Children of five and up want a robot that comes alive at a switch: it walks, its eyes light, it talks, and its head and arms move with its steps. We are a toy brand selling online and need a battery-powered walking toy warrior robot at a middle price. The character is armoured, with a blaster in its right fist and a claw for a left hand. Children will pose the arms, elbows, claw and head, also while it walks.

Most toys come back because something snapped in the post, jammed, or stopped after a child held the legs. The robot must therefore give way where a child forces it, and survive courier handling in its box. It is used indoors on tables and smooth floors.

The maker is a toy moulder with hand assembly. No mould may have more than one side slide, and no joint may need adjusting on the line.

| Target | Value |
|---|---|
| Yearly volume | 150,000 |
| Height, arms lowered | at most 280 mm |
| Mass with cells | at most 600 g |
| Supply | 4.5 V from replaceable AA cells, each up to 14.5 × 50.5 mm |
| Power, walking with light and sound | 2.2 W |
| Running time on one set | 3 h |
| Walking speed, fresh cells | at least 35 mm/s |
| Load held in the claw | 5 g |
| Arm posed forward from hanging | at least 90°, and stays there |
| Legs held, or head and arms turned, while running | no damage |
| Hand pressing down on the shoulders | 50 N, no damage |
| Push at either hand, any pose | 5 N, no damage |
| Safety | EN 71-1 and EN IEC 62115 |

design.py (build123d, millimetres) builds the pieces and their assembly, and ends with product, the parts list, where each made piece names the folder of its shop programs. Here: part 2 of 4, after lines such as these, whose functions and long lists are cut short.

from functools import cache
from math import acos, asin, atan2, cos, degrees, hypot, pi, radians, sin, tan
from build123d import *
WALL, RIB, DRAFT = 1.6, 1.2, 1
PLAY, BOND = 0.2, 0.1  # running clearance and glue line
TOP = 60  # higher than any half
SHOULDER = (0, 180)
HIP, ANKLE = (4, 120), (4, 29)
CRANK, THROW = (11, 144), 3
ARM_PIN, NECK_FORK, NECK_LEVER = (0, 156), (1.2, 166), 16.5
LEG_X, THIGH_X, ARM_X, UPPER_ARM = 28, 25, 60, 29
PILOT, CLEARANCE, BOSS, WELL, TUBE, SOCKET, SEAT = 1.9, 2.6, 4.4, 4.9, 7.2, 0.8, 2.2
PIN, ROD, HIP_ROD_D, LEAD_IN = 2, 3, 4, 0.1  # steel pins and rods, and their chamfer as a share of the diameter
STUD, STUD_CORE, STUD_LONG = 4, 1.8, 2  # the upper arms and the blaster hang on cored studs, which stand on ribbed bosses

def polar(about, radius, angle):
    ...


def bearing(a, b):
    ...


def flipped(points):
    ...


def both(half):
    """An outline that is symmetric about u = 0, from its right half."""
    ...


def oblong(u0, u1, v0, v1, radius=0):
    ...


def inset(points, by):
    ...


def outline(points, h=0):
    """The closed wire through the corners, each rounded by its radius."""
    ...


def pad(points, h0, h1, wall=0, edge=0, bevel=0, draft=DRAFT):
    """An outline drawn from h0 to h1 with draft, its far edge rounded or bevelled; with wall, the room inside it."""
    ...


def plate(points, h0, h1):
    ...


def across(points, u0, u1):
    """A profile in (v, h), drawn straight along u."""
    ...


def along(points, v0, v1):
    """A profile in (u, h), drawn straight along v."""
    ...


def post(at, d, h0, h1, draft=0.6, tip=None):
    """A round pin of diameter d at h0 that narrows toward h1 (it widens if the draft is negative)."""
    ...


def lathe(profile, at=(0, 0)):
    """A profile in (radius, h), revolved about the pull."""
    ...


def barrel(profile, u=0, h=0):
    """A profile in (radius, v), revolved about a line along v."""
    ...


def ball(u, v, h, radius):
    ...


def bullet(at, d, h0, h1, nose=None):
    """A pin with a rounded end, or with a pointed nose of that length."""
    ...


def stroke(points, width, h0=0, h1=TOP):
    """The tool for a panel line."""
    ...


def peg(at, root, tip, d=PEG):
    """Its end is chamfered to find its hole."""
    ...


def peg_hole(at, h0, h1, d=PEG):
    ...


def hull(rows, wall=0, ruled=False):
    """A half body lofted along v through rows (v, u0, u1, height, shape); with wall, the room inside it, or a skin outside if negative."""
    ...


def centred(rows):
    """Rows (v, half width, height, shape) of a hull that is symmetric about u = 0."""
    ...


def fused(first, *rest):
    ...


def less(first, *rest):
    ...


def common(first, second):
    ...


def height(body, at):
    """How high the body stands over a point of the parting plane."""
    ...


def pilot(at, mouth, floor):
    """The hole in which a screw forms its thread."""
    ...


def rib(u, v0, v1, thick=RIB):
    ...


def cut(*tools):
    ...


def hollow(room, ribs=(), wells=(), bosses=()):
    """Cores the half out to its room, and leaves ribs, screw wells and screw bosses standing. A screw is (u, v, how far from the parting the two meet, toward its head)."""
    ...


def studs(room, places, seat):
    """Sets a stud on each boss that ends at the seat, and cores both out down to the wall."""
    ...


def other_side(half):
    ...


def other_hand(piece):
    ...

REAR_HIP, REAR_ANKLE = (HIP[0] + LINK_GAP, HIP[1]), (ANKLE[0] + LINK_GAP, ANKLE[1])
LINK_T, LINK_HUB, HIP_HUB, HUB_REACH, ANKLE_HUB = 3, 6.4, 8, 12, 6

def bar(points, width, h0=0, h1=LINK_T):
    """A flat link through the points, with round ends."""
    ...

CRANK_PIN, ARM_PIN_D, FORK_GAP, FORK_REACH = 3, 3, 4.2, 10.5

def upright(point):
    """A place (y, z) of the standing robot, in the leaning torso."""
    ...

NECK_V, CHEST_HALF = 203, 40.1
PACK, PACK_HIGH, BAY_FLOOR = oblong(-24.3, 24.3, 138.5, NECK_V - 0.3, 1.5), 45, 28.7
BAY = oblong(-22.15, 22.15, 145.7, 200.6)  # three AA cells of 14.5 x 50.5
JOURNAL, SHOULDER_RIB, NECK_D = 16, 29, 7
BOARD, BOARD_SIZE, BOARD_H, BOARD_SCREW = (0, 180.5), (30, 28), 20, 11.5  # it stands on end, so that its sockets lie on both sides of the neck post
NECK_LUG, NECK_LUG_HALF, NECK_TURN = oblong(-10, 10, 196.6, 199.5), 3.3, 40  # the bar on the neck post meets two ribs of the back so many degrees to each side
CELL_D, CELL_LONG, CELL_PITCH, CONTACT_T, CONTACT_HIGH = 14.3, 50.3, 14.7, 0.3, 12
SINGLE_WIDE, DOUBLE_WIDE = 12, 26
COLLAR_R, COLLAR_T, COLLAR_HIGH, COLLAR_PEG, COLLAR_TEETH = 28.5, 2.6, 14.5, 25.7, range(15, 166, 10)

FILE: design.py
def make_collar():
    """u is x, v is y and h is z above the shoulders."""
    inside = COLLAR_R - COLLAR_T
    with BuildPart() as collar:
        add(lathe([(inside - 0.3, 0), (COLLAR_R, 0), (COLLAR_R - 0.9, COLLAR_HIGH), (inside, COLLAR_HIGH)]))
        add([Rot(0, 0, a) * pad(oblong(inside - 0.9, inside + 0.6, -0.9, 0.9), 0, COLLAR_HIGH - 0.6) for a in COLLAR_TEETH])
        add(across([(0.1, -1), (0.3, 2), (13, 10.5, 20), (30, COLLAR_HIGH + 0.5), (30, -1)], -40, 40), mode=Mode.INTERSECT)
        add([pad(oblong(u - 0.9, u + 0.9, 0.3, 2.8), 1, -2, draft=0) for u in (-COLLAR_PEG, COLLAR_PEG)])
    return collar.part


# ---------------------------------------------------------------- Head: as the torso, about the neck's axis
HELMET_ROWS = centred([(205, 14.3, 21.5, 2.1), (210.5, 16.2, 25, 2.1), (217, 17.2, 27.5, 2), (223.5, 17.6, 28.4, 1.9), (228, 17.2, 27.3, 1.9), (232, 16, 24.5, 1.9), (236, 13.6, 19.5, 2), (239.5, 10, 13, 2), (242, 5, 6, 2)])
NAPE_ROWS = [(*row[:3], deep, 2.1) for row, deep in zip(HELMET_ROWS, (14, 17, 19.2, 20, 19.5, 18, 15.2, 11, 5.5))]
FACE, FACE_FLOOR = both([(12.3, 200), (12, 211.5), (13.8, 216.5), (12.3, 223.2), (3.4, 223.8), (1.3, 220.3)]), 11
CHEEK_GUARD = [(12.4, 205.2), (14.7, 205.2), (15.6, 212.5), (14.2, 214.5), (12.1, 211.3)]
CREST_R, CREST_TOP, CREST_NOSE, TURBINE = 7.6, 250, 13, (0, 240)
EAR_PLATE, EAR_PLATE_V = [(0, 14), (7.4, 14), (7, 19.6, 0.6), (0, 20)], 220.4
EAR, EAR_R, SCOOP = (17.2, 213.2), 6.8, [(9, 236), (13.6, 231), (16.6, 235.6, 1), (13, 240.4, 1)]
EAR_HIGH, SCOOP_MOUTH = 9.5, [(12, 237.9), (14.3, 234.6), (15, 235.7), (12.8, 238.7)]
BROW = [(219.5, -1), (219.5, 4), (223.4, 22), (223.9, 32), (260, 32), (260, -1)]
BROW_LINES = [[(-4.4, 224.8), (-2.6, 228), (2.6, 228), (4.4, 224.8)], [(5.6, 224.6), (9.8, 231.5)], [(-5.6, 224.6), (-9.8, 231.5)]]
VISOR_PEGS, MOUTH_PEG = [(9.5, 220.5), (-9.5, 220.5)], (0, 208.2)
HELMET_SCREWS, HEAD_LAMP = [(8.5, 229, -2), (-8.5, 229, -2)], (0, 216)
NECK_KEY, NECK_DISC = oblong(-6, 6, 206.9, 209), 12.5
VISOR_ROWS = centred([(205, 13.8, 22.5, 2.3), (211, 14.4, 24, 2.3), (218, 14.6, 24.6, 2.3), (226, 14.6, 24.2, 2.3)])
MOUTH_LINE = [(14, 211.8), (9.5, 208.5), (5, 208), (2.5, 210)]
MOUTH_ROWS = centred([(203.6, 12.6, 22.5, 1.9), (207.5, 14.2, 25, 1.9), (213, 14.8, 25.8, 1.9)])


def crest(front, wall=0):
    """The turbine's housing: it falls toward its mouth, and ends in a nozzle behind."""
    shapes = [(h, oblong(-r + wall, r - wall, TURBINE[1] - 7 + wall, top - wall, r - wall - 0.05)) for h, r, top in (((-0.5, CREST_R, CREST_TOP), (CREST_NOSE - wall, CREST_R - 0.6, CREST_TOP - 2.4)) if front else ((-0.5, CREST_R, CREST_TOP), (7.5 - wall, CREST_R - 0.8, CREST_TOP - 0.5)))]
    return Solid.make_loft([outline(points, h) for h, points in shapes], ruled=True)


def face_pocket(wall=0):
    return pad(inset(FACE if not wall else FACE[:4] + FACE[-4:], -wall), FACE_FLOOR - wall, TOP, draft=-0.6)


@cache
def helmet_body(front, wall=0):
    ears = [lathe([(0, -0.5), (EAR_R - wall, -0.5), (EAR_R - 1.3 - wall, EAR_HIGH - wall, 0.6), (0, EAR_HIGH - wall)], (side * EAR[0], EAR[1])) for side in (1, -1)]
    rows = HELMET_ROWS if front else NAPE_ROWS
    dome = [] if wall else [common(hull(rows, -0.6), across(BROW if front else oblong(BROW[0][0], 260, -1, 32), -30, 30))]
    hollows = [post(TURBINE, 2 * (CREST_R + 0.6 + wall), CREST_NOSE - wall - 0.3, TOP, -6), face_pocket(wall)] if front else []
    return fused(less(fused(hull(rows, wall), *dome, *ears), *hollows), crest(front, wall))


def helmet_room(front, wall):
    """It reaches into the turbine's cone and nozzle."""
    more = WALL - wall
    return fused(helmet_body(front, wall), post((0, TURBINE[1] + 0.6), 4.6 + more, 9, 15.5 + more / 2, 8) if front else post((0, 244.5), 3.2 + more, 4, 12 + more / 2))


def neck_socket():
    return [barrel(oblong(0, NECK_D / 2 + BOND, 200, 207.5)), pad(inset(NECK_KEY, -0.1), -1, 2.2, draft=0)]


def helmet(front):
    with BuildPart() as half:
        add(helmet_body(front))
        add([Pos(0, EAR_PLATE_V) * Rot(0, side * 90, 0) * lathe(EAR_PLATE) for side in (1, -1)])
        trims = [(SCOOP, 6.5 if front else 4.5, 4 if front else 9), *([(CHEEK_GUARD, 21, 1)] if front else [])]
        add([pad(points, -0.5, high, draft=draft) for shape, high, draft in trims for points in (shape, flipped(shape))])
        if front:
            add([bullet((side * (EAR[0] + 1.7), EAR[1] - 0.3), 5, 9, 18.5, nose=5) for side in (1, -1)])
            add(bullet((0, TURBINE[1] + 0.6), 8.6, CREST_NOSE - 0.5, 20.5, nose=6.5))
            cut(*[Pos(0, TURBINE[1] + 0.6) * Rot(0, 0, a) * plate(oblong(4.7, 6.1, -0.3, 0.3), CREST_NOSE - 0.35, CREST_NOSE + 1) for a in range(0, 360, 45)])
            cut(*[less(stroke(line, 0.5, 12), hull(HELMET_ROWS, -0.35)) for line in BROW_LINES])
            cut(*[plate(points, 5.5, 8) for points in (SCOOP_MOUTH, flipped(SCOOP_MOUTH))])
        else:
            add(lathe([(0, 6), (3.4, 6), (3.2, 13.5, 1), (0, 13.5)], (0, 244.5)))
            cut(*[post(polar((0, CREST_TOP - CREST_R), CREST_R + 0.05, a), 1.1, 0.8, 9, -1) for a in range(10, 171, 16)])
            cut(*[post(polar((side * EAR[0], EAR[1]), EAR_R - 0.5, 90 - side * a), 1.5, 3, 12, -1) for a in (65, 90, 115) for side in (1, -1)])
        hollow(helmet_room(front, WALL), [pad(oblong(side * 4.5, side * 7.6, 205.5, 210.4), -1, TOP, draft=-0.6) for side in (1, -1)], **{"bosses" if front else "wells": HELMET_SCREWS})
        cut(*neck_socket(), *([post(HEAD_LAMP, 3, 5, 15, 0), *[peg_hole(at, 8, 12) for at in (*VISOR_PEGS, MOUTH_PEG)]] if front else []))
    return half.part


def make_helmet_front():
    return helmet(True)


def make_helmet_rear():
    return other_side(helmet(False))


def visor_edge():
    return pad(inset(both([*MOUTH_LINE[:0:-1], (12, 210.4), *FACE[1:6]]), 0.15), FACE_FLOOR, TOP, draft=-0.3)


def make_visor():
    with BuildPart() as visor:
        add(hull(VISOR_ROWS))
        cut(hull(VISOR_ROWS, 1.3))
        add(visor_edge(), mode=Mode.INTERSECT)
        add([peg(at, height(hull(VISOR_ROWS), at) - 1.1, FACE_FLOOR - WALL - 0.4) for at in VISOR_PEGS])
    return visor.part


def mouth_edge():
    return pad(inset(both([(12.2, 202), (12, 210.4), *MOUTH_LINE[1:]]), 0.15), FACE_FLOOR, TOP, draft=-0.3)


def make_mouth_guard():
    with BuildPart() as guard:
        add(hull(MOUTH_ROWS))
        add(pad(both([(3.8, 204.2), (4.4, 205.7), (2.2, 209.6)]), 21, 26.8, bevel=0.7, draft=3))
        cut(hull(MOUTH_ROWS, 1.3), barrel(oblong(0, NECK_DISC + PLAY, NECK_V, NECK_V + 3)))
        add(mouth_edge(), mode=Mode.INTERSECT)
        add(peg(MOUTH_PEG, 24.8, FACE_FLOOR - WALL - 0.4))
    return guard.part


NECK_FOOT, NECK_PIVOT, NECK_BALL, TIE_V = 169.2, 4.5, 4, 189
NECK_CATCH = NECK_V - WALL - 0.25  # the collar that keeps the post down, just under the roof
NECK_HUB, NECK_RING_V, NECK_RING_D = (NECK_FOOT + 0.2, NECK_FOOT + 5.4), NECK_FOOT + 2.8, 4.5  # the lever slips on a rubber ring when the head is turned by hand


def neck_channel():
    return pad(oblong(-0.85, 0.85, TIE_V + 2.5, 215), 0.4, -20, draft=-1)


def neck_slot():
    """Cores out the post."""
    return pad(oblong(-0.7, 0.7, NECK_HUB[1] + 2.6, TIE_V + 1.3), -0.4, 20, draft=-1)


def make_neck_post():
    """Stands in the top of the gearbox, with a groove for the lever's ring, a stop bar, a collar under the roof and a channel for the leads."""
    r, tip, ring, top = NECK_D / 2, NECK_FOOT - NECK_PIVOT, NECK_RING_V, NECK_HUB[1] + PLAY
    groove = r + PLAY / 2 - SQUEEZED
    foot = [(0, tip), (0.8, tip + 0.05), (1.4, tip + 1), (1.4, NECK_FOOT), (r - 0.4, NECK_FOOT + 0.1), (r, NECK_FOOT + 0.7)]
    seat = [(r, ring - 1), (groove, ring - 0.95), (groove, ring + 0.95), (r, ring + 1), (r, top), (r + 1.1, top + 0.1), (r + 1.1, top + 1.2), (r, top + 1.4)]
    head = [(r, 199), (5.5, 199.2), (5.5, NECK_CATCH - 0.1), (r, NECK_CATCH), (r, NECK_V + 0.15), (NECK_DISC, NECK_V + 0.45), (NECK_DISC, NECK_V + 1.6), (r, NECK_V + 1.9), (r, 207.2), (0, 207.3)]
    with BuildPart() as neck:
        add(barrel(foot + seat + head))
        add([pad(points, 0, way * high, draft=1) for way in (1, -1) for points, high in ((NECK_KEY, 2), (NECK_LUG, NECK_LUG_HALF))])
        cut(neck_channel(), neck_slot())
    return neck.part


def neck_lever_bore():
    r, (low, high) = (NECK_D + PLAY) / 2, NECK_HUB
    return barrel([(0, low - 0.1), (r - 0.025, low - 0.1), (r + 0.02, high - 0.7), (r + 0.4, high), (r + 0.4, high + 20), (0, high + 20)])


def make_neck_lever():
    """Its hub squeezes the ring on the neck post, and its ball lies in the fork of the left leg link."""
    r, fork, (low, high) = NECK_D / 2 + 1.7, upright(NECK_FORK)[1], NECK_HUB
    with BuildPart() as lever:
        add(barrel([(0, low), (r, low + 0.15), (r, high - 0.15), (0, high)]))
        add([pad(oblong(0, NECK_LEVER + 2.4, NECK_FOOT + 0.8, NECK_FOOT + 3.8, 1), 0, way * 2.1, draft=1) for way in (1, -1)])
        add([barrel([(0, fork), (1.35, fork), (1.35, fork + 2.4), (1.7, NECK_FOOT + 1), (0, NECK_FOOT + 1)], NECK_LEVER), ball(NECK_LEVER, fork, 0, NECK_BALL / 2)])
        cut(neck_lever_bore())
    return lever.part


# ---------------------------------------------------------------- Gearbox: u is y, v is z in the leaning torso, h is x
MODULE, BACKLASH, SHIFT = 0.5, 0.1, 0.3  # the pinions of the spur stages are shifted out, and their wheels as far in
MOTOR_TEETH, CROWN_TEETH, PINION_TEETH, SECOND_TEETH, THIRD_TEETH, OUTPUT_TEETH = 8, 24, 10, 30, 32, 36
MOTOR, MOTOR_SIZE = (-11.5, 140), (20, 15, 25)  # the middle of its front face; size 130
GEARBOX = [(-20.9, 124, 2), (-13, 112.8, 2), (20.3, 112.8, 3), (20.3, 156, 3), (7, 161, 2), (4.5, NECK_FOOT, 1), (-20.9, NECK_FOOT, 2)]
GEARBOX_HALF, GEARBOX_SCREWS = 12.8, [(-10.5, 116.5, 0), (6, 116.5, 0), (0.8, 158.5, 0)]


def centres(driver, driven):
    return MODULE * (driver + driven) / 2


def between(a, to_a, b, to_b):
    """The axis that lies so far from two others."""
    span = hypot(b[0] - a[0], b[1] - a[1])
    return polar(a, to_a, bearing(a, b) - degrees(acos((to_a**2 + span**2 - to_b**2) / (2 * to_a * span))))


CROWN_AXIS = (MOTOR[0], MOTOR[1] - 13)
SECOND_AXIS = polar(CROWN_AXIS, centres(PINION_TEETH, SECOND_TEETH), 22)
OUTPUT_AXIS = upright(CRANK)
THIRD_AXIS = between(SECOND_AXIS, centres(PINION_TEETH, THIRD_TEETH), OUTPUT_AXIS, centres(PINION_TEETH, OUTPUT_TEETH))
CROWN_SPAN, SECOND_SPAN, THIRD_SPAN = (-2, 7.6), (-1.4, 7.8), (-7.1, 2.2)  # what each gear takes of its shaft
CROWN_FACE, SECOND_WHEEL, THIRD_WHEEL = MODULE * MOTOR_TEETH / 2, (4.7, 7.2), (-1, 1.5)
CROWN_RIM = MODULE * (CROWN_TEETH + 2) / 2
CROWN_THRUST = 0.1  # the crown backs off its pinion by no more than this, against its boss in the left half
CROWN_GATE = (CROWN_RIM - 0.5, 0, 3.2)  # the corner of a flat on the rim, which keeps the gate's scar clear of the second gear
GEAR_SHAFT, HIP_ROD, CRANKSHAFT = 22, 56, 40
ROD_BOSS, ROD_SWELL = 8, 5  # each hip rod swells between its two bosses


def spur(teeth, h0, h1, shift=0, dedendum=1.25):
    """Involute teeth of 20 degrees with fully rounded roots; one points along u."""
    pitch = MODULE * teeth / 2
    base, tip, root = pitch * cos(radians(20)), pitch + (1 + shift) * MODULE, pitch - (dedendum - shift) * MODULE
    involute = lambda r: tan(acos(base / r)) - acos(base / r)
    thick = MODULE * (pi / 2 + 2 * shift * tan(radians(20))) - BACKLASH / 2
    half = lambda r: degrees(thick / 2 / pitch + involute(pitch) - involute(max(r, base)))
    edges, middle = [], (base + tip) / 2
    for k in range(teeth):
        spot = lambda r, side, n=k: Vector(*polar((0, 0), r, 360 * n / teeth + side * half(r)), h0)
        edges += [Edge.make_three_point_arc(spot(base, -1), spot(middle, -1), spot(tip, -1)), Edge.make_line(spot(tip, -1), spot(tip, 1)),
                  Edge.make_three_point_arc(spot(tip, 1), spot(middle, 1), spot(base, 1)), Edge.make_three_point_arc(spot(base, 1), spot(root, 0, k + 0.5), spot(base, -1, k + 1))]
    return Solid.extrude(Face(Wire(edges)), (0, 0, h1 - h0))


def face_teeth(count, r0, r1, h0, h1, root, tip, start=0):
    """A ring of teeth that stand on a face, from h0 to h1; root and tip are their widths, as shares of the pitch."""
    sections = [Wire.make_polygon([(r, side * share * pi * r / count, h) for side, share, h in ((-1, root, h0), (1, root, h0), (1, tip, h1), (-1, tip, h1))]) for r in (r0, r1)]
    return [Rot(0, 0, start + 360 * k / count) * Solid.make_loft(sections, ruled=True) for k in range(count)]


def running_bore(span, d=PIN):
    return post((0, 0), d + 0.25, span[0] - 0.1, span[1] + 0.1, 0.5)


def make_motor_pinion():
    """The crown's teeth are short, so its roots are shallow and leave more wall round the shaft."""
    with BuildPart() as pinion:
        add([spur(MOTOR_TEETH, 0, 4.5, dedendum=1), post((0, 0), 5.2, -3, 0, 0)])
        cut(post((0, 0), PIN - 0.04, -4, 6, 0))
    return pinion.part


def make_crown_gear():
    face, rim = CROWN_FACE, CROWN_RIM
    with BuildPart() as gear:
        add(lathe([(0, CROWN_SPAN[0]), (1.95, CROWN_SPAN[0]), (2.05, face + 0.65), (rim, face + 0.65), (rim, 4.2), (0, 4.2)]))
        add(face_teeth(CROWN_TEETH, rim - 0.95, rim - 0.05, face + 0.7, face - 0.4, 0.62, 0.16))
        add(spur(PINION_TEETH, 4.2, CROWN_SPAN[1], SHIFT))
        cut(running_bore(CROWN_SPAN), pad(oblong(CROWN_GATE[0], rim + 1, -rim, rim), CROWN_GATE[2], CROWN_SPAN[1], draft=-1))
    return gear.part


def make_second_gear():
    with BuildPart() as gear:
        add([spur(SECOND_TEETH, *SECOND_WHEEL, -SHIFT), spur(PINION_TEETH, SECOND_SPAN[0], SECOND_WHEEL[0], SHIFT), post((0, 0), 4.2, SECOND_WHEEL[1], SECOND_SPAN[1], 0)])
        cut(running_bore(SECOND_SPAN))
    return gear.part


def make_third_gear():
    with BuildPart() as gear:
        add([spur(THIRD_TEETH, *THIRD_WHEEL, -SHIFT), spur(PINION_TEETH, THIRD_SPAN[0], THIRD_WHEEL[0], SHIFT), post((0, 0), 4.2, THIRD_WHEEL[1], THIRD_SPAN[1], 0)])
        cut(running_bore(THIRD_SPAN))
    return gear.part


CLUTCH_TEETH, CLUTCH_DEEP, CLUTCH_FACE, CLUTCH_SEAT, BEARING_FACE = 12, 0.8, -6.7, -2.5, 10.6
GEAR_JOURNAL, SPRING_COLLAR, SPRING_COLLAR_D, HUB_SEAT = 3.6, (9.2, BEARING_FACE - PLAY), 5.6, CLUTCH_FACE - CLUTCH_DEEP
CRANK_SEAT, CRANK_FLAT = GEARBOX_HALF + 0.4, 1  # where the flats begin, and how far they lie from the axis
CLUTCH_SPRING = dict(wire=0.6, outer=5.2, active_coils=6, free_length=17, fitted_length=round(SPRING_COLLAR[0] - CLUTCH_SEAT, 1))  # 12 N seated and 14 N as the teeth ride out, at 0.1 N m


def make_output_gear():
    """Loose on the crankshaft: its face teeth drive the hub, and ride out of it when the legs are held."""
    with BuildPart() as gear:
        add(spur(OUTPUT_TEETH, CLUTCH_FACE, CLUTCH_SEAT, -SHIFT))
        add(face_teeth(CLUTCH_TEETH, 4, 6.5, CLUTCH_FACE, HUB_SEAT, 0.8, 0.16))
        cut(post((0, 0), GEAR_JOURNAL + 0.15, CLUTCH_FACE - 2, 0, 0), lathe([(3.4, CLUTCH_SEAT + 0.1), (3.5, CLUTCH_FACE + 2.2, 0.6), (6.4, CLUTCH_FACE + 2.2, 0.6), (6.5, CLUTCH_SEAT + 0.1)]))
    return gear.part


def make_clutch_hub():
    """Pressed on the crankshaft's knurl, up to its shoulder."""
    face = HUB_SEAT
    with BuildPart() as hub:
        add(lathe([(0, -SPRING_COLLAR[1]), (2.9, -SPRING_COLLAR[1]), (3, face - 1.8), (6.8, face - 1.8), (6.8, face), (0, face)]))
        add(face_teeth(CLUTCH_TEETH, 4, 6.5, face, CLUTCH_FACE, 0.8, 0.16, 180 / CLUTCH_TEETH))
        cut(post((0, 0), ROD - 0.05, -12, 0, 0))
    return hub.part


def coil_spring(sizes):
    with BuildPart() as spring:
        with BuildSketch():
            Circle(sizes["outer"] / 2)
            Circle(sizes["outer"] / 2 - sizes["wire"], mode=Mode.SUBTRACT)
        extrude(amount=sizes["fitted_length"])
    return spring.part


def make_clutch_spring():
    return coil_spring(CLUTCH_SPRING)


def crankshaft_profile():
    r, end, lead, journal = ROD / 2, CRANKSHAFT / 2, ROD * LEAD_IN, GEAR_JOURNAL / 2
    collar = [(journal, SPRING_COLLAR[0]), (SPRING_COLLAR_D / 2, SPRING_COLLAR[0]), (SPRING_COLLAR_D / 2, SPRING_COLLAR[1]), (r, SPRING_COLLAR[1])]
    return [(0, -end), (r - lead, -end), (r, lead - end), (r, HUB_SEAT), (journal, HUB_SEAT + 0.1), *collar, (r, end - lead), (r - lead, end), (0, end)]


def make_crankshaft():
    """A collar for the clutch spring and a shoulder for the hub set the slip torque. The flats of both ends lie in one plane, so that two like cranks stand 180 degrees apart."""
    with BuildPart() as shaft:
        add(lathe(crankshaft_profile()))
        cut(*[plate(oblong(-ROD, ROD, CRANK_FLAT, ROD), way * CRANK_SEAT, way * CRANKSHAFT) for way in (1, -1)])
    return shaft.part


def hip_rod_profile():
    r, end, lead = HIP_ROD_D / 2, HIP_ROD / 2, HIP_ROD_D * LEAD_IN
    half = [(ROD_SWELL / 2, ROD_BOSS - 1), (r, ROD_BOSS - 0.1), (r, end - lead), (r - lead, end), (0, end)]
    return [(radius, -h) for radius, h in half[::-1]] + half


def make_hip_rod():
    """Its swell is trapped between the gearbox halves."""
    with BuildPart() as rod:
        add(lathe(hip_rod_profile()))
    return rod.part


def make_crank():
    """Its bore has a flat parallel to the throw, and bottoms on the end of the crankshaft."""
    face, bore = THIGH_X - LINK_T - 0.3, ROD - 0.05
    with BuildPart() as crank:
        add(lathe([(0, CRANK_SEAT), (2.9, CRANK_SEAT), (3, face - 1.6), (5, face - 1.6), (5, face), (0, face)]))
        add(lathe([(0, face - 0.5), (CRANK_PIN / 2, face - 0.5), (CRANK_PIN / 2, THIGH_X - 0.4), (CRANK_PIN / 2 - 0.3, THIGH_X - 0.1), (0, THIGH_X - 0.1)], (THROW, 0)))
        cut(less(post((0, 0), bore, 0, CRANKSHAFT / 2, 0), plate(oblong(-ROD, ROD, CRANK_FLAT, ROD), -1, TOP)), post((0, 0), bore + 0.6, CRANK_SEAT - 0.1, CRANK_SEAT + 0.7, tip=2 * CRANK_FLAT - 0.1))
    return crank.part


def gearbox_body(wall=0):
    return pad(GEARBOX, -0.5, GEARBOX_HALF, wall, bevel=1.6, draft=0.6)


def gearbox_notches():
    """The neck post's foot, and the way out for the motor's leads."""
    return [barrel(oblong(0, 1.5, NECK_FOOT - 3, NECK_FOOT + 3)), pad(oblong(-7.2, -4.2, NECK_FOOT - 3, NECK_FOOT + 3), -1, 3.6, draft=3)]


def gearbox_half(side):
    """Two ribs in each half grip the motor's can, which keeps its pinion in the crown."""
    gears = [(CROWN_AXIS, CROWN_SPAN), (SECOND_AXIS, SECOND_SPAN), (THIRD_AXIS, THIRD_SPAN)]
    wide, thick, long = MOTOR_SIZE
    with BuildPart() as half:
        add(gearbox_body())
        ribs = [post(at, 4, side * span[side > 0] + (CROWN_THRUST if side > 0 and at == CROWN_AXIS else PLAY), TOP, -0.6) for at, span in gears]
        ribs += [post(OUTPUT_AXIS, 6, BEARING_FACE, TOP, -0.6), *[post(upright(at), 6.4, ROD_BOSS, TOP, -0.6) for at in (HIP, REAR_HIP)]]
        ribs += [pad(oblong(-25, MOTOR[0] + 3, MOTOR[1] - 1.3, MOTOR[1] - 0.1), 3.3, TOP, draft=-0.55), pad(oblong(-25, MOTOR[0] + 6, MOTOR[1] + long + 0.15, NECK_FOOT), 7.2, TOP, draft=-0.55)]
        ribs += [pad(oblong(MOTOR[0] + thick / 2 + 0.15, MOTOR[0] + thick / 2 + 1.35, 143, 163), 2, TOP, draft=-0.55), *[pad(oblong(-25, MOTOR[0] + thick / 2 + 0.5, v - 0.6, v + 0.6), wide / 2, TOP, draft=-0.6) for v in (146, 160)]]
        hollow(gearbox_body(WALL), ribs, **{"wells" if side > 0 else "bosses": GEARBOX_SCREWS})
        cut(*gearbox_notches(), post(OUTPUT_AXIS, ROD + 0.15, 5, TOP, 0), *[post(upright(at), HIP_ROD_D + 0.15, ROD_BOSS - 0.1, GEARBOX_HALF + 0.1, 0.55) for at in (HIP, REAR_HIP)])
        cut(*[post(at, PIN + 0.15, side * span[side > 0], GEAR_SHAFT / 2 + 0.3, tip=PIN) for at, span in gears])
    return half.part


def make_gearbox_left():
    return gearbox_half(1)


def make_gearbox_right():
    return other_side(gearbox_half(-1))


# ---------------------------------------------------------------- Shoulders and upper arms: u is x outward from the arm's middle, v is z from the shoulder, h is -y or +y
ARMOUR, ARMOUR_R, ARMOUR_HUB, ARMOUR_LOW = (0, 1.5), 20.4, -19, -17
CAP, CAP_R = (17, 22.3), (13.2, 11.4)
SHIELD, SHIELD_HIGH = both([(11, -13, 7), (13.2, 2, 10), (8.7, 14.5, 3.5)]), 18.6
RIVET_PLATE, RIVETS = both([(5.3, 6.3, 0.4), (7.6, 15.6, 0.6), (0, 16.4)]), [(0, 9.2), (3.7, 13), (-3.7, 13)]
PODS, POD_R, CANNON_D, POD_MOUTH = [(16.3, 7.7), (16.5, -2.3)], 4.6, 4.4, 6
ARMOUR_SCREWS = [(0, 11.5, -3), (5.5, 2.5, -3)]
UPPER_HALF, UPPER_DEEP, UPPER_TOP, TONGUE_HALF, TONGUE_R, TRUNNION = 12.5, 12.8, -4, 5, 11.8, 7
UPPER_SCREWS = [(0, -11.6, 0), (8.9, -36.3, 0), (-8.9, -36.3, 0)]  # two in the cheeks, where the elbow's stop levers the halves apart
UPPER_STUDS, ELBOW_SLOT, RIVET_PEGS = [(-6, -8.3), (6, -8.3)], 7, [(4.2, 13.2), (-4.2, 13.2)]
UPPER_SEAT = UPPER_DEEP + 0.1  # where the studs' bosses end
KEY_FLANGE, SPIGOT, DETENT_TEETH, DETENT_DEEP = 16.4, 5, 24, 0.7
KEY_T, KEY_GRIP = 2, 0.02  # the flange's thickness, and how tight each face of its pocket is at the floor
SHOULDER_RANGE, LUG_AT, LUG_SPAN = (-115, 35), 225, (31, 35.5)  # from hanging, negative is forward; the stop lug on the shaft

LUG = [(7.5, -1.9), (11.3, -2.85), (11.3, 2.85), (7.5, 1.9)]
LEAD_R, LEAD_AT, LEAD_HOLE = 4.8, 315, 2.1  # the way of the blaster's leads
LEVER_FACE, LEVER_T, LEVER_R = SHOULDER_RIB - 1.8, 3, 10
SHOULDER_SPRING = dict(wire=0.8, outer=7, active_coils=3, free_length=9.2, fitted_length=7)
CORD, SQUEEZED = 1.5, 1.2  # the rubber rings that brake elbows and wrist
LEVER_FORK = LEVER_FACE - LEVER_T + 0.5
SPIGOT_END = LEVER_FACE - LEVER_T - SHOULDER_SPRING["fitted_length"]


def armour_body(front, wall=0):
    cap = barrel([(0, 8), (CAP_R[0] + 1.6 - wall, 12), (CAP_R[1] - wall, CAP[1] - wall - 0.3, 0.6), (0, CAP[1] - wall)], 0.5)
    hub = Rot(0, -90, 0) * lathe([(0, 8), (16 - wall, 9), (11.8 - wall, -ARMOUR_HUB - wall - 0.2), (0, -ARMOUR_HUB - wall)])
    pods = [post(at, 2 * (POD_R - wall), -0.5, POD_MOUTH + 0.6 - wall, 1) if front else bullet(at, 2 * (POD_R - wall), -0.5, 11 - wall) for at in PODS]
    sphere = common(ball(*ARMOUR, 0, ARMOUR_R - wall), pad(oblong(ARMOUR_HUB + 0.4, 40, ARMOUR_LOW, 21), -1, SHIELD_HIGH - 0.3 if front else 30, wall))
    body = fused(sphere, cap, hub, *pods, *([pad(SHIELD, 6, SHIELD_HIGH, wall, edge=1.8, draft=4)] if front else []))
    return less(body, *[post(at, 2 * (POD_R - 1 + wall), POD_MOUTH - wall, 30, -1.5) for at in PODS]) if front else body


def armour_room(front, wall):
    return fused(armour_body(front, wall), pad(inset(RIVET_PLATE, wall - 0.4), 9, SHIELD_HIGH + 0.3 - wall)) if front else armour_body(front, wall)


def key_pocket():
    """It narrows toward its floor and wedges the flange's corners, so that the arm doesn't rock on its shaft."""
    half, face = KEY_FLANGE / 2, ARMOUR_HUB + WALL
    levels = [(-1, PLAY, half + PLAY), (half + 0.1, -KEY_GRIP, half + 0.05)]
    return Solid.make_loft([outline(oblong(face - gap, face + KEY_T + gap, -side, side), h) for h, gap, side in levels], ruled=True)


def armour_openings():
    """For the upper arm and the shoulder shaft."""
    return [common(along(upper_arm_section(0.1), -25, -6), pad(oblong(-20, 20, -30, -7.2), -1, 20)), Rot(0, -90, 0) * post((0, 0), JOURNAL + 0.1, 12, 25, 0)]


def upper_arm_section(by=0):
    a, b = UPPER_HALF + by, UPPER_DEEP + by
    return [(-a, -1), (a, -1), (a - 0.15, b - 3), (a - 3, b), (3 - a, b), (0.15 - a, b - 3)]


def armour_boss(at):
    """Tied to the rim below it and ribbed up to the screws, against the arm's leverage."""
    tie = Pos(*at) * Rot(0, 0, bearing(ARMOUR, at)) * pad(oblong(0, 6, -STUD / 2, STUD / 2), UPPER_SEAT, TOP, draft=-0.6)
    return [post(at, BOSS, UPPER_SEAT, TOP, -0.6), tie, pad(oblong(at[0] - RIB / 2, at[0] + RIB / 2, at[1], ARMOUR_SCREWS[1][1]), UPPER_SEAT, TOP, draft=-0.6)]


@cache
def armour(front):
    with BuildPart() as half:
        add(armour_body(front))
        if front:
            add(pad(inset(RIVET_PLATE, -0.7), 11, SHIELD_HIGH + 0.3))
            add([lathe([(0, 5), (CANNON_D / 2, 5), (CANNON_D / 2 - 0.1, 12, 0.5), (1.3, 12), (1.1, 13.8, 0.7), (0, 13.8)], at) for at in PODS])
        room, flange = armour_room(front, WALL), pad(oblong(ARMOUR_HUB + 1, ARMOUR_HUB + WALL + 4.1, -15, 15), -1, TOP, draft=-0.6)
        hollow(room, [flange, *[solid for at in UPPER_STUDS for solid in armour_boss(at)]], **{"bosses" if front else "wells": ARMOUR_SCREWS})
        cut(*armour_openings())
        studs(room, UPPER_STUDS, UPPER_SEAT)
        cut(key_pocket(), *[peg_hole(at, SHIELD_HIGH - 2, TOP) for at in RIVET_PEGS if front])
    return half.part


def make_left_armour_front():
    return armour(True)


def make_left_armour_rear():
    return other_side(armour(False))


def make_right_armour_front():
    return other_hand(armour(True))


def make_right_armour_rear():
    return other_hand(other_side(armour(False)))


def make_rivet_plate():
    with BuildPart() as piece:
        add(plate(RIVET_PLATE, 0, RIB))
        cut(*[lathe(oblong(1.5, 1.9, RIB - 0.2, 2), at) for at in RIVETS])
        add([lathe([(0, 0.7), (1.45, 0.7), (1.45, 2.3, 1.2), (0, 2.3)], at) for at in RIVETS])
        add([peg(at, 0, -WALL - 0.6) for at in RIVET_PEGS])
    return piece.part


def sector(start, end, width, h0, h1):
    """A curved slot about the shoulder's axis."""
    with BuildSketch(Plane.XY.offset(h0), mode=Mode.PRIVATE) as shape:
        SlotArc(Edge.make_circle(LEAD_R, start_angle=start, end_angle=end), width)
    return Solid.extrude(shape.sketch.face(), (0, 0, h1 - h0))


def lug_window():
    """Lets the mould reach the lug past the flange."""
    return Rot(0, 0, LUG_AT) * pad([LUG[0], (13, -3.3), (13, 3.3), LUG[3]], LUG_SPAN[1], TOP, draft=-0.6)


def make_shoulder_shaft():
    """Along its axis: keyed in the armour by its square flange, it runs in the torso with a stop lug, and ends in detent teeth and a spigot for the lever."""
    flange, r, key = ARM_X + ARMOUR_HUB + WALL, JOURNAL / 2, KEY_FLANGE / 2
    with BuildPart() as shaft:
        add(lathe([(0, SPIGOT_END), (SPIGOT / 2 - 0.1, SPIGOT_END), (SPIGOT / 2, LEVER_FACE + DETENT_DEEP), (r - 0.14, LEVER_FACE + DETENT_DEEP), (r, flange), (0, flange)]))
        add(plate([(-key, -2.6), (-2.6, -key), *oblong(-key, key, -key, key, 1)[1:]], flange, flange + KEY_T))
        add(face_teeth(DETENT_TEETH, 6.5, 7.7, LEVER_FACE + DETENT_DEEP, LEVER_FACE, 0.85, 0.11, 180 / DETENT_TEETH))
        cut(lug_window())
        add(Rot(0, 0, LUG_AT) * pad(LUG, *LUG_SPAN[::-1], draft=0.6))
        cut(post((0, 0), JOURNAL - 4, LEVER_FACE + 2.3, flange + 3, -0.6), pilot((0, 0), SPIGOT_END, LEVER_FACE + 3), post(polar((0, 0), LEAD_R, LEAD_AT), LEAD_HOLE, LEVER_FACE, LEVER_FACE + 3, 0))
    return shaft.part


def make_arm_lever():
    """Its fork rides on the leg link's pin, and the blaster's leads pass through its curved slot."""
    reach, fork, (low, high) = SHOULDER[1] - ARM_PIN[1] - 0.6, LEVER_FORK, SHOULDER_RANGE
    with BuildPart() as lever:
        add(post((0, 0), 2 * LEVER_R, LEVER_FACE - LEVER_T, LEVER_FACE, 0))
        add(pad(both([(3.5, -reach - 2.4, 1), (5.5, -7)]), fork, fork + 1.55, bevel=0.6))
        add(face_teeth(DETENT_TEETH, 6.5, 7.7, LEVER_FACE, LEVER_FACE + DETENT_DEEP, 0.85, 0.11))
        cut(post((0, 0), SPIGOT + PLAY, 0, TOP, 0), bar([(0, 1 - reach), (0, -6 - reach)], ARM_PIN_D + 0.25, 0, TOP))
        cut(sector(LEAD_AT - 270 - high - 12, LEAD_AT - 270 - low + 12, LEAD_HOLE, 0, TOP))
    return lever.part


def make_shoulder_spring():
    return coil_spring(SHOULDER_SPRING)


def upper_arm_body(wall=0):
    """Chamfered, and round about the elbow."""
    r, side = UPPER_DEEP - wall, UPPER_HALF - wall
    c = 3 - 0.6 * wall
    wheel = Pos(0, -UPPER_ARM) * Rot(0, 90, 0) * lathe([(0, -side), (r - c, 0.17 - side), (r, c - side), (r, side - c), (r - c, side - 0.17), (0, side)])
    wheel = common(wheel, plate(oblong(-20, 20, -50, -UPPER_ARM), -0.5, 20))
    section = [(-side, -0.5), (-side, 0), (0.17 - side, r - c), (c - side, r), (side - c, r), (side - 0.17, r - c), (side, 0), (side, -0.5)]
    return fused(common(along(section, -UPPER_ARM, 0), pad(both([(20, -50), (20, -15.5), (9, UPPER_TOP)]), -0.5, 20, wall)), wheel)


def elbow_slot(front):
    """The tongue's neck stops against the end of this slot."""
    side = TONGUE_HALF + 0.1
    if front:
        return pad(oblong(-side, side, -50, ELBOW_SLOT - UPPER_ARM), -1, TOP, draft=-0.55)
    return pad(oblong(-side - 0.1, side + 0.1, -50, -UPPER_ARM - 6), -1, ELBOW_SLOT, draft=0.55)


def upper_arm_notch():
    return pad(oblong(-1.8, 1.8, UPPER_TOP - 3, UPPER_TOP + 1), -1, 1.4, draft=3)


def upper_arm(front):
    """Two ribs bear the forearm's trunnions and squeeze their rings; the rear wall is thicker where it stops the elbow."""
    elbow = Pos(0, -UPPER_ARM) * Rot(0, 90, 0)
    cheeks = [rib(side * (TONGUE_HALF + SQUEEZED + 0.73), -45, -21, 1.4) for side in (1, -1)]
    webs = [pad(oblong(*sorted((u, 1.4 * u)), v - 1.6, v + 1.6), -1, TOP, draft=-0.6) for u, v, _ in UPPER_SCREWS[1:]]
    stop = less(pad(oblong(-7, 7, -45, -UPPER_ARM - 1), ELBOW_SLOT - 1, TOP, draft=-0.6), elbow * post((0, 0), 21.2, -9, 9, 0))
    with BuildPart() as half:
        add(upper_arm_body())
        add([pad(oblong(*sorted((side * 11.5, side * 13.4)), -37.3, -35), -0.5, 3.5, bevel=0.6) for side in (1, -1)])
        hollow(upper_arm_body(WALL), cheeks + (webs if front else [stop]), **{"bosses" if front else "wells": UPPER_SCREWS})
        cut(elbow * post((0, 0), TRUNNION + 2 * CORD + 0.8, -TONGUE_HALF - SQUEEZED, TONGUE_HALF + SQUEEZED, 0))  # room for the rings beside the screws
        cut(elbow_slot(front), upper_arm_notch(), elbow * post((0, 0), TRUNNION + PLAY, -8.5, 8.5, 0), *[peg_hole(at, 8, TOP, STUD) for at in UPPER_STUDS])
    return half.part


def make_upper_arm_front():
    return upper_arm(True)


def make_upper_arm_rear():
    return other_side(upper_arm(False))


# ---------------------------------------------------------------- Forearms: u is y, v is z from the elbow, h runs across
TONGUE = [(-TONGUE_R, -5.3, 10), (-ELBOW_SLOT, -10), (-ELBOW_SLOT, -18), (ELBOW_SLOT, -18), (ELBOW_SLOT, -7.9), (10.4, -4.4, 9), (10.4, 10.4, 10.3), (-TONGUE_R, 10.4, 10.8)]
LEFT_FOREARM = [(0, -13), (10.5, -13.3), (17.6, -25.5), (17.6, -39.5), (16.3, -40.2), (16, -49.3), (12.5, -50.3), (12, -66), (7, -66.3), (0, -66.3)]
LEFT_INNER = [(0, -13), (10.5, -13.3), (14.5, -22), (14.5, -42), (12.5, -50.3), (12, -66), (7, -66.3), (0, -66.3)]
LEFT_CUFF = centred([(-63.3, 13.6, 13.2, (7.6, 7.6)), (-45, 15, 14.6, (8.4, 8.4))])
LEFT_BLOCKS = centred([(-60, 13, 13.6, (6, 6)), (-44, 16, 17, (7.5, 7.5)), (-27, 17, 18, (8.5, 8.5)), (-23.5, 16.5, 17.5, (8, 8)), (-14.5, 13.5, 13, (5, 5))])
GROOVES, DISC_V, DISC_R, KNOB, CROSS_PLATE = (-30.8, -35.8), -30.5, 4, (18.8, -42), oblong(12.5, 20.5, -63, -50.5, 1.2)
SEAM_STRAP = oblong(-17.9, -15, -49.6, -35)
LEFT_SCREWS, WRIST, WRIST_D = [(0, -22, 0), (0, -53, 0)], -66.3, 9
RIGHT_CUFF = [(0, -13), (10.5, -13.3), (17.2, -18), (18, -21.5), (18, -23.3), (17.2, -23.8), (17.2, -25), (18, -25.5), (18, -27), (16, -28), (15.6, -47, 6), (12, -56, 4), (12.3, -62), (0, -62.5)]
RIGHT_PANEL = centred([(-48.5, 16, 16, (9.5, 9.5)), (-45.5, 17.2, 17, (10, 10)), (-27.5, 17.6, 17.4, (10.2, 10.2))])
RIGHT_SPINE = [(-8, -15), (-21, -19.5, 1), (-21, -50, 10), (-16.5, -61, 1), (-7, -57)]
PALM, PALM_HIGH = oblong(-11.6, 15.6, -76, -57.5, 5), 12.3
FINGERS, FINGER_WIDE = [(-7.8, -85.8), (-0.9, -87.5), (6, -87), (12.9, -84.5)], 8.2
RIGHT_SCREWS = [(0.6, -21.5, 0), (3.8, -69.5, 0)]
GRIP, GRIP_HIGH = oblong(-24, -2, -80, -64.5, 2), 5
GRIP_STUDS, GRIP_SEAT = [(-6, -75.9), (-6, -68.6)], GRIP_HIGH + 0.1  # two in each half of the fist, on ribs that run back from its front wall


def tongue(wall=0):
    return pad(TONGUE, -0.6, TONGUE_HALF, wall, draft=0.6)


def trunnion():
    return lathe([(1.9, TONGUE_HALF - 0.5), (TRUNNION / 2, TONGUE_HALF - 0.5), (TRUNNION / 2, 7.9), (TRUNNION / 2 - 0.3, 8.2), (2, 8.2)])


def revolved(profile, wall):
    """A forearm's turned body; its room keeps a wall's thickness inside it."""
    return barrel([(0 if not p[0] else q[0], *q[1:]) for p, q in zip(profile, inset(profile, wall))])


def left_forearm_body(side, wall=0):
    if side == "outer":
        drum = revolved(LEFT_FOREARM, wall)
        extras = [hull(LEFT_CUFF, wall, True), pad(CROSS_PLATE, -0.5, 8.3, wall), post(KNOB, 6.4 - 2 * wall, -0.5, 8.3 - wall)]
    else:
        drum = revolved(LEFT_INNER, wall)
        extras = [hull(LEFT_BLOCKS, wall, True), pad(CROSS_PLATE, -0.5, 4, wall)]
    return fused(drum, tongue(wall), *extras)


def wrist_notch():
    return barrel(oblong(0, (WRIST_D + PLAY) / 2, WRIST - 1, WRIST + 3))


def left_forearm(side):
    with BuildPart() as half:
        add(left_forearm_body(side))
        add([trunnion(), *[Pos(0, DISC_V) * Rot(0, way * 90, 0) * lathe([(0, 15.5), (DISC_R + 2.6, 15.5), (DISC_R + 1.8, 18.2), (DISC_R, 18.4), (DISC_R - 0.2, 19.6), (0, 19.8)]) for way in (1, -1)]])
        if side == "outer":
            cut(*[common(barrel([(16.95, v - 1), (19, v - 1.3), (19, v + 1.3), (16.95, v + 1)]), pad(oblong(-12.5, 12.5, -45, -20), 5, 25, draft=-2)) for v in GROOVES])
            middle = ((CROSS_PLATE[0][0] + CROSS_PLATE[1][0]) / 2, (CROSS_PLATE[0][1] + CROSS_PLATE[2][1]) / 2)
            add([bar([polar(middle, way * 4.4, a) for way in (1, -1)], 1.3, 8, 8.9) for a in (62, 118)])
            add(pad(SEAM_STRAP, -0.5, 2.4))
        else:
            add([pad(oblong(-13.2, -6, -21.5, -15), 3, 14.6), pad(oblong(-15.7, -9, -41, -38.5), 3, 15), Pos(-11.3, 0, 9.3) * barrel([(0, -57.5), (2.2, -57, 0.6), (2.2, -46, 0.6), (0, -45.5)])])
            add(pad(oblong(-13.2, -8, -56.7, -46.3), 2, 9))
        hollow(left_forearm_body(side, WALL), **{"wells" if side == "inner" else "bosses": LEFT_SCREWS})
        cut(wrist_notch())
    return half.part


def make_left_forearm_outer():
    return left_forearm("outer")


def make_left_forearm_inner():
    return other_side(left_forearm("inner"))


def finger(u, tip):
    half = FINGER_WIDE / 2
    rows = [(-u - half, tip + 2.4, -68.5, 10.8, 2.7), (-u - half / 2, tip + 0.5, -67, 12.7, 2.7), (-u, tip, -66.5, 13.2, 2.7), (-u + half / 2, tip + 0.5, -67, 12.7, 2.7), (-u + half, tip + 2.4, -68.5, 10.8, 2.7)]
    return Rot(0, 0, 90) * hull(rows)


def right_forearm_body(wall=0):
    fist = [finger(*at) for at in FINGERS] if not wall else [Rot(0, 0, 90) * hull([(-17, -82.3, -66, 11, 2.7), (-3, -85.6, -66, 11.3, 2.7), (11.9, -83.6, -66, 11, 2.7)], wall)]
    palm = pad(PALM, -0.7, PALM_HIGH, wall, edge=4)
    return fused(revolved([p for p in RIGHT_CUFF if not wall or p[0] < 18 and not -26 < p[1] < -23], wall), hull(RIGHT_PANEL, wall, True), tongue(wall), pad(RIGHT_SPINE, -0.8, 5.6, wall), palm, *fist)


def right_forearm_openings():
    """For the blaster's grip and its leads."""
    return [pad(inset(GRIP, -0.3), -1, GRIP_SEAT, draft=3), Rot(0, 0, 25) * pad(oblong(-6, 6, 6.5, 14), -1, 1.2, draft=3)]


def right_forearm(side):
    with BuildPart() as half:
        add(right_forearm_body())
        add(trunnion())
        add([pad(oblong(u - 0.5, u + 0.5, -44.5, -39.5, 0.45), 24.1 - abs(u) - 1.5, 24.1 - abs(u) + 0.7) for u in (-9.3, -10.8, -12.3, 9.3, 10.8, 12.3)])
        if side == "inner":
            add(pad([(-10.3, -64, 1.5), (-3, -65.5, 2), (-1.5, -79, 2.5), (-8.5, -78, 3)], 7, 14.2, edge=1.3))  # thumb
            cut(*[stroke([(-12, v), (0, v - 1)], 0.5, 13.9) for v in (-68.5, -73.5)])
        room, ribs = right_forearm_body(WALL), [pad(oblong(PALM[0][0], RIGHT_SCREWS[1][0], v - RIB / 2, v + RIB / 2), GRIP_SEAT, TOP, draft=-0.6) for _, v in GRIP_STUDS]
        hollow(room, [*ribs, *[post(at, BOSS, GRIP_SEAT, TOP, -0.6) for at in GRIP_STUDS]], **{"wells" if side == "inner" else "bosses": RIGHT_SCREWS})
        cut(*right_forearm_openings())
        studs(room, GRIP_STUDS, GRIP_SEAT)
    return half.part


def make_right_forearm_outer():
    return other_side(right_forearm("outer"))


def make_right_forearm_inner():
    return right_forearm("inner")


BARREL_U, MUZZLE, BARREL_LINES = -35, -124, (-77, -83, -89)
BLASTER_ROWS = [(-123.5, -42, -28, 6.6, 2.4), (-114, -45.4, -27, 7.8, 2.5), (-103, -47.3, -26, 8.2, 2.8), (-85, -47.6, -24.5, 8.2, 2.8), (-70, -47.6, -23, 8.2, 2.8), (-57, -46.4, -23, 7.8, 2.8)]
MAGAZINE, RECEIVER = [(-34, -117), (-28, -117), (-21, -105), (-21, -97.5), (-28, -92), (-34, -92)], oblong(-30, -19.5, -85, -62)
STOCK, STOCK_HORNS = [(-44, -65), (-24.8, -65), (-22.6, -42.5), (-45, -42.5)], [oblong(-46.2, -42, -53, -38.5), [(-25.3, -46), (-22.6, -46), (-21.7, -38.8), (-24.5, -38.8)]]
DRUM, DRUM_R, DRUM_HIGH, STOCK_RIVET, STOCK_SLIT = (-29.3, -72), 10, 12.6, (-32.5, -55), oblong(-38.5, -28.5, -49.2, -47.6)
BLASTER_SCREW, MUZZLE_LAMP = (-37.7, -107, 1), -114
SHROUD = [(-60, -119), (-40.5, -121), (-38, -115), (-27, -106, 4), (-27, -98.5, 3), (-30.8, -95), (-31.5, -82.5), (-37.5, -79, 4), (-40, -72, 8), (-39.3, -65), (-41, -59), (-60, -56.5)]
SHROUD_WINDOW = [(-53, -101), (-37, -93), (-37.5, -81), (-43, -74.5), (-53, -73)]
HANDLE = [(-48.2, -93), (-55.7, -82, 10), (-56.5, -68, 7), (-48.2, -61), (-48.2, -66), (-53.2, -70, 3), (-52.6, -81, 6), (-48.2, -87.5)]
SHROUD_RIBS, SHROUD_DOME = (-112.5, -108.3, -104.1), (-33, -101.3)


def blaster_body(wall=0):
    nose = barrel([(0, MUZZLE + wall), (4.6 - wall, MUZZLE + 0.1 + wall), (6.5 - wall, MUZZLE + 4.5), (6.7 - wall, -107), (0, -107)], BARREL_U)
    drum = lathe([(0, 2), (DRUM_R + 0.3, 2), (DRUM_R - 0.3, 9), (DRUM_R - 2.3, DRUM_HIGH), (5.8, DRUM_HIGH), (5.2, DRUM_HIGH - 2), (4.3, DRUM_HIGH - 2), (3, DRUM_HIGH - 0.4, 4), (0, DRUM_HIGH - 0.2)] if not wall
                 else [(0, 2), (DRUM_R - wall, 2), (DRUM_R - 0.7 - wall, DRUM_HIGH - 2 - wall), (0, DRUM_HIGH - 1.8 - wall)], DRUM)
    return fused(common(hull(BLASTER_ROWS, wall), pad(oblong(-60, 0, -112, -60), -1, 20, wall)), nose, drum, pad(MAGAZINE, -0.6, 5.6, wall, bevel=0.8), pad(RECEIVER, -0.7, 6, wall), pad(STOCK, -0.8, 5.2, wall, bevel=0.8), pad(GRIP, -0.9, GRIP_HIGH, wall))


def blaster_openings():
    """For the muzzle's lens and the lamp's leads."""
    return [barrel([(0, MUZZLE - 1), (3.6, MUZZLE - 1), (3.6, MUZZLE + 1.7), (4.3, MUZZLE + 1.7), (4.3, MUZZLE + 2.9), (0, MUZZLE + 2.9)], BARREL_U), pad(oblong(-9.5, -6, -68, -63), -1, 1.2, draft=3)]


def blaster(side):
    with BuildPart() as half:
        add(blaster_body())
        cut(*[less(stroke([(-50, v - 1), (-39.5, v)], 0.5, -1), hull(BLASTER_ROWS, 0.25)) for v in BARREL_LINES])
        add([bullet(STOCK_RIVET, 3.6, 4, 6.6), *[pad(horn, -0.4, 6, bevel=0.6) for horn in STOCK_HORNS]])
        add([Pos(u, 0, h) * barrel([(0, -92.5), (1.5, -92, 0.5), (1.5, -79.5, 0.5), (0, -79)]) for u, h in ((-40.3, 7.2), (-44, 5.4))])
        lamp = common(along(oblong(BARREL_U - 8, BARREL_U + 8, -1, 12), MUZZLE_LAMP - 3, MUZZLE_LAMP + 3), pad(oblong(-50, -20, MUZZLE_LAMP - 1.3, MUZZLE_LAMP), -1, 12, draft=-0.55))
        hollow(blaster_body(WALL), [lamp, pad(inset(STOCK_SLIT, -1.1), -1, 9, draft=-0.6)], **{"wells" if side == "inner" else "bosses": [BLASTER_SCREW]})
        cut(*blaster_openings(), barrel(oblong(0, 1.5, MUZZLE_LAMP - 3, MUZZLE_LAMP + 1), BARREL_U), pad(STOCK_SLIT, -1, 9, draft=-1), *[peg_hole(at, 2, 9, STUD) for at in GRIP_STUDS])
    return half.part


def make_blaster_outer():
    return other_side(blaster("outer"))


def make_blaster_inner():
    return blaster("inner")


def shroud_edge():
    return pad(SHROUD, -1, 20, draft=-1)


def magazine_room():
    return pad(inset(MAGAZINE, -PLAY), -1, 5.7)


def shroud_window():
    return pad(SHROUD_WINDOW, 0, 20, draft=-1)


@cache
def shroud(side):
    with BuildPart() as half:
        add(hull(BLASTER_ROWS, -WALL))
        add(common(hull(BLASTER_ROWS, -WALL - 0.8), Compound([pad([(-54, v - 3.7), (-40.5, v + 3), (-40.5, v + 5.4), (-54, v - 1.3)], -1, 20, draft=0.6) for v in SHROUD_RIBS])))
        add(lathe([(0, 8.5), (3.9, 8.5), (3.7, 12.2, 3.3), (0, 12.2)], SHROUD_DOME))
        hollow(hull(BLASTER_ROWS, -BOND))
        add(shroud_edge(), mode=Mode.INTERSECT)
        cut(shroud_window(), magazine_room(), *([post(BLASTER_SCREW, WELL + 0.3, 0, 20, 0)] if side == "inner" else []))
        add(pad([(-48, -101.8), *HANDLE[1:-1], (-48, -96)], 0, 3.6, bevel=0.6))
    return half.part


def make_shroud_outer():
    return other_side(shroud("outer"))


def make_shroud_inner():
    return shroud("inner")


def make_muzzle_lens():
    """Along its axis, from the back of its flange."""
    with BuildPart() as lens:
        add(lathe([(2.3, 0), (4.2, 0), (4.2, 1.1), (3.55, 1.1), (3.5, 6.2, 3.2), (0, 6.2), (0, 5), (2.25, 5, 2)]))
    return lens.part


# ---------------------------------------------------------------- Claw: u is x, v is z from the elbow, h is -y or +y
CLAW, CLAW_HIGH, CLAW_NOSE = oblong(-15, 15, -80.5, WRIST - 0.2, 2.5), 13, oblong(-5, 5, -85, -74, 0.8)
CLAW_PAD, CLAW_PAD_HIGH = both([(4.2, -81), (8.3, WRIST - 0.4)]), 15.5
JAW_PIVOT, JAW_HALF, JAW_OPEN, BUTTON, BUTTON_D, BUTTON_STROKE = (9, -75.5), 4, 16, (0, -74), 6, 2.2
BUTTON_CONE, BUTTON_PILOT, BUTTON_TIP, BUTTON_GUIDE = 3.85, 2, -8.8, 2.3  # a pilot under the cone runs in a tube of the rear half, so that the button is guided on both sides of the jaws
JAW = [(0.05, -104.3), (7.5, -103.3), (19.6, -88), (19.3, -82.5), (16, -81.7), (11, -82.3), (11.3, -88), (4.5, -98.3), (0.05, -99.8)]
JAW_NOTCHES = [(19.65, -84.3), (19.75, -86.4), (18, -90.3)]
JAW_TAIL, JAW_ARM = 6.4, [(0.3, -76.8), (6.6, -77.2), (6.6, -74.2), (0.3, -75.05)]
JAW_ROOT = [(16.3, -83), (11.5, -83), (8.3, -78), (JAW_TAIL, -75.5), (JAW_TAIL, -68.7), (9.4, -68.7), (11.5, -73), (14, -79)]
JAW_SPRING, JAW_SPRING_AT = dict(wire=0.35, outer=3.6, active_coils=9, free_length=16, fitted_length=2 * JAW_TAIL), (-70.2, 0)
WRIST_FLANGE = WRIST + WALL + SQUEEZED
CLAW_SCREWS = [(side * JAW_PIVOT[0], JAW_PIVOT[1], 3.2) for side in (1, -1)]


def claw_body(front, wall=0):
    return fused(pad(CLAW, -0.5, CLAW_HIGH, wall, edge=2), pad(CLAW_NOSE, -0.5, CLAW_HIGH - 3, wall), *([pad(CLAW_PAD, 5, CLAW_PAD_HIGH, wall)] if front else []))


def jaw_slots():
    return [pad(oblong(*sorted((side * 6, side * 20)), -84, -75), -1, 3.15, draft=1) for side in (1, -1)]


def claw_half(front):
    r = WRIST_D / 2
    with BuildPart() as half:
        add(claw_body(front))
        add(barrel([(r - 1.5, WRIST - 1), (r + 2, WRIST - 1), (r + 2, WRIST), (r, WRIST), (r, WRIST_FLANGE), (r + 2, WRIST_FLANGE), (r + 2, WRIST_FLANGE + 1.4), (r - 1.5, WRIST_FLANGE + 1.5)]))
        if front:
            cut(pad(inset(CLAW_PAD, 1.2), CLAW_PAD_HIGH - 0.4, TOP, draft=0))
            hollow(claw_body(front, WALL), bosses=CLAW_SCREWS)
            cut(post(BUTTON, BUTTON_D + PLAY, 10, TOP, 0))
        else:
            hollow(claw_body(front, WALL), [post(BUTTON, BOSS, BUTTON_GUIDE, TOP, -0.6)], wells=CLAW_SCREWS)
            r, floor = BUTTON_PILOT / 2 + 0.09, BUTTON_STROKE - BUTTON_TIP
            cut(lathe([(0, BUTTON_GUIDE - 0.1), (r + 0.4, BUTTON_GUIDE - 0.1), (r, BUTTON_GUIDE + 0.3), (r - 0.08, floor), (0, floor)], BUTTON))
        cut(*[less(slot, *[post(s, BOSS + 0.25, -5, 5, 0) for s in CLAW_SCREWS]) for slot in jaw_slots()])
    return half.part


def make_claw_front():
    return claw_half(True)


def make_claw_rear():
    return other_side(claw_half(False))


def jaw_pocket():
    return pad(inset(JAW, 1.6)[1:-1], JAW_HALF - 2.2, -JAW_HALF - 1, draft=-1)


@cache
def make_left_jaw():
    """Turns on a screw boss. The button's cone presses its inner arm, and a spring between the two tails shuts it."""
    with BuildPart() as jaw:
        add([pad(JAW, 0, way * JAW_HALF, bevel=0.7) for way in (1, -1)])
        add([plate(JAW_ROOT, -2, 2), post(JAW_PIVOT, 7, -3, 3, 0), Plane.YZ * post(JAW_SPRING_AT, 2.6, JAW_TAIL + 0.5, JAW_TAIL - 2, 12)])
        add([pad(JAW_ARM, 0, high, draft=0.6) for high in (JAW_HALF, -2)])
        cut(post(JAW_PIVOT, BOSS + 0.3, -5, 5, 0), jaw_pocket(), *[post(at, 1.1, 0, way * 5, -1) for at in JAW_NOTCHES for way in (1, -1)])
        cut(*[stroke(line, 0.5, JAW_HALF - 0.25, 9) for line in ([(10, -89), (20, -89.5)], [(5, -95), (14, -97.5)])])
    return jaw.part


def make_right_jaw():
    return other_hand(make_left_jaw())


def make_claw_button():
    """Its axis runs along v. Its flange lies under the front of the housing, and its stem is cored from both sides."""
    inside, r, thin = CLAW_PAD_HIGH - WALL, BUTTON_D / 2, BUTTON_PILOT / 2
    tip = [(0, BUTTON_TIP), (thin - 0.4, BUTTON_TIP), (thin - 0.05, BUTTON_TIP + 0.4), (thin, BUTTON_CONE)]
    with BuildPart() as button:
        add(barrel([*tip, (r + 0.1, BUTTON_CONE + BUTTON_STROKE + 0.15), (r + 0.1, inside - 1.2), (r + 1, inside - 1.15), (r + 1, inside), (r, inside), (r, inside + 4.7, 0.8), (0, inside + 4.8)]))
        cut(*[pad(oblong(-1.6, 1.6, BUTTON_CONE + 3.2, inside + 1, 0.6), way * 0.7, way * 6, draft=-1) for way in (1, -1)])
    return button.part


def make_jaw_spring():
    return coil_spring(JAW_SPRING)


# ---------------------------------------------------------------- Electrics
TAG_WIDE, TAG_LONG, TAG_HOLE, BARB = 3, 5, 1.2, 0.1
CELL_SPRING = dict(wire=0.45, outer=4.5, active_coils=3, free_length=6.6, fitted_length=round(BAY[2][1] - BAY[0][1] - CELL_LONG - 2 * CONTACT_T, 1))  # takes cells of 49.2 to 50.5 mm
CELL_H, BOARD_T, BOARD_HOLE = BAY_FLOOR + CELL_D / 2 + 0.05, 1.2, 2.7
# JST sockets: pitch, body beyond the outer pins, body behind and before the pins, height, height with the plug
SERIES = {"PH": (2, 1.95, 1.7, 2.8, 6, 8), "ZH": (1.5, 1.5, 1.3, 2.2, 4.5, 5.6)}
# Each kind of load has a plug of its own, with plus on pin 1 and minus on the last
PLUGS = {"Supply": ("PH", 2), "Motor": ("PH", 3), "Speaker": ("ZH", 3), "Lamp": ("ZH", 2)}
# The kind of each socket, and the middle of its pins on the board
PORTS = {"supply": ("Supply", (3.8, -11.2)), "motor": ("Motor", (-4.2, -11.2)), "speaker": ("Speaker", (4, 10.5)), "head": ("Lamp", (-2.5, 10.5)), "belly": ("Lamp", (-8.5, 10.5)), "blaster": ("Lamp", (-11.5, -11.2))}


def contact_blank(kind):
    """In the flat: x across the bay, y up from its floor. Both edges have a barb; a single contact has a tag, which passes through the floor."""
    half = (DOUBLE_WIDE if kind == "double" else SINGLE_WIDE) / 2
    edge = [(half - 0.25, 0), (half + BARB, 1.9), (half - 0.15, 2.1), (half - 0.15, CONTACT_HIGH, 0.5)]
    tag = [] if kind == "double" else [(TAG_WIDE / 2, -TAG_LONG, 0.5), (TAG_WIDE / 2, 0)]
    return both([*tag, *edge])


def contact(kind):
    with BuildPart() as piece:
        add(plate(contact_blank(kind), 0, CONTACT_T))
        if kind == "single":
            cut(post((0, 1.5 - TAG_LONG), TAG_HOLE, -1, 1, 0))
    return piece.part


def make_double_contact():
    return contact("double")


def make_single_contact():
    return contact("single")


def make_cell_spring():
    return coil_spring(CELL_SPRING)


def make_board():
    with BuildPart() as board:
        with BuildSketch():
            RectangleRounded(*BOARD_SIZE, 1)
            with Locations((BOARD_SCREW, 0), (-BOARD_SCREW, 0)):
                Circle(BOARD_HOLE / 2, mode=Mode.SUBTRACT)
        extrude(amount=BOARD_T)
    return board.part


# ---------------------------------------------------------------- Bought parts
ARM_TIE_D, ARM_TIE_H = 7.8, 13.5
SWITCH_PITCH, SWITCH_PIN, SWITCH_KNOB, SPEAKER_TAG = 4.7, 5.6, 3.9, (2, 9)
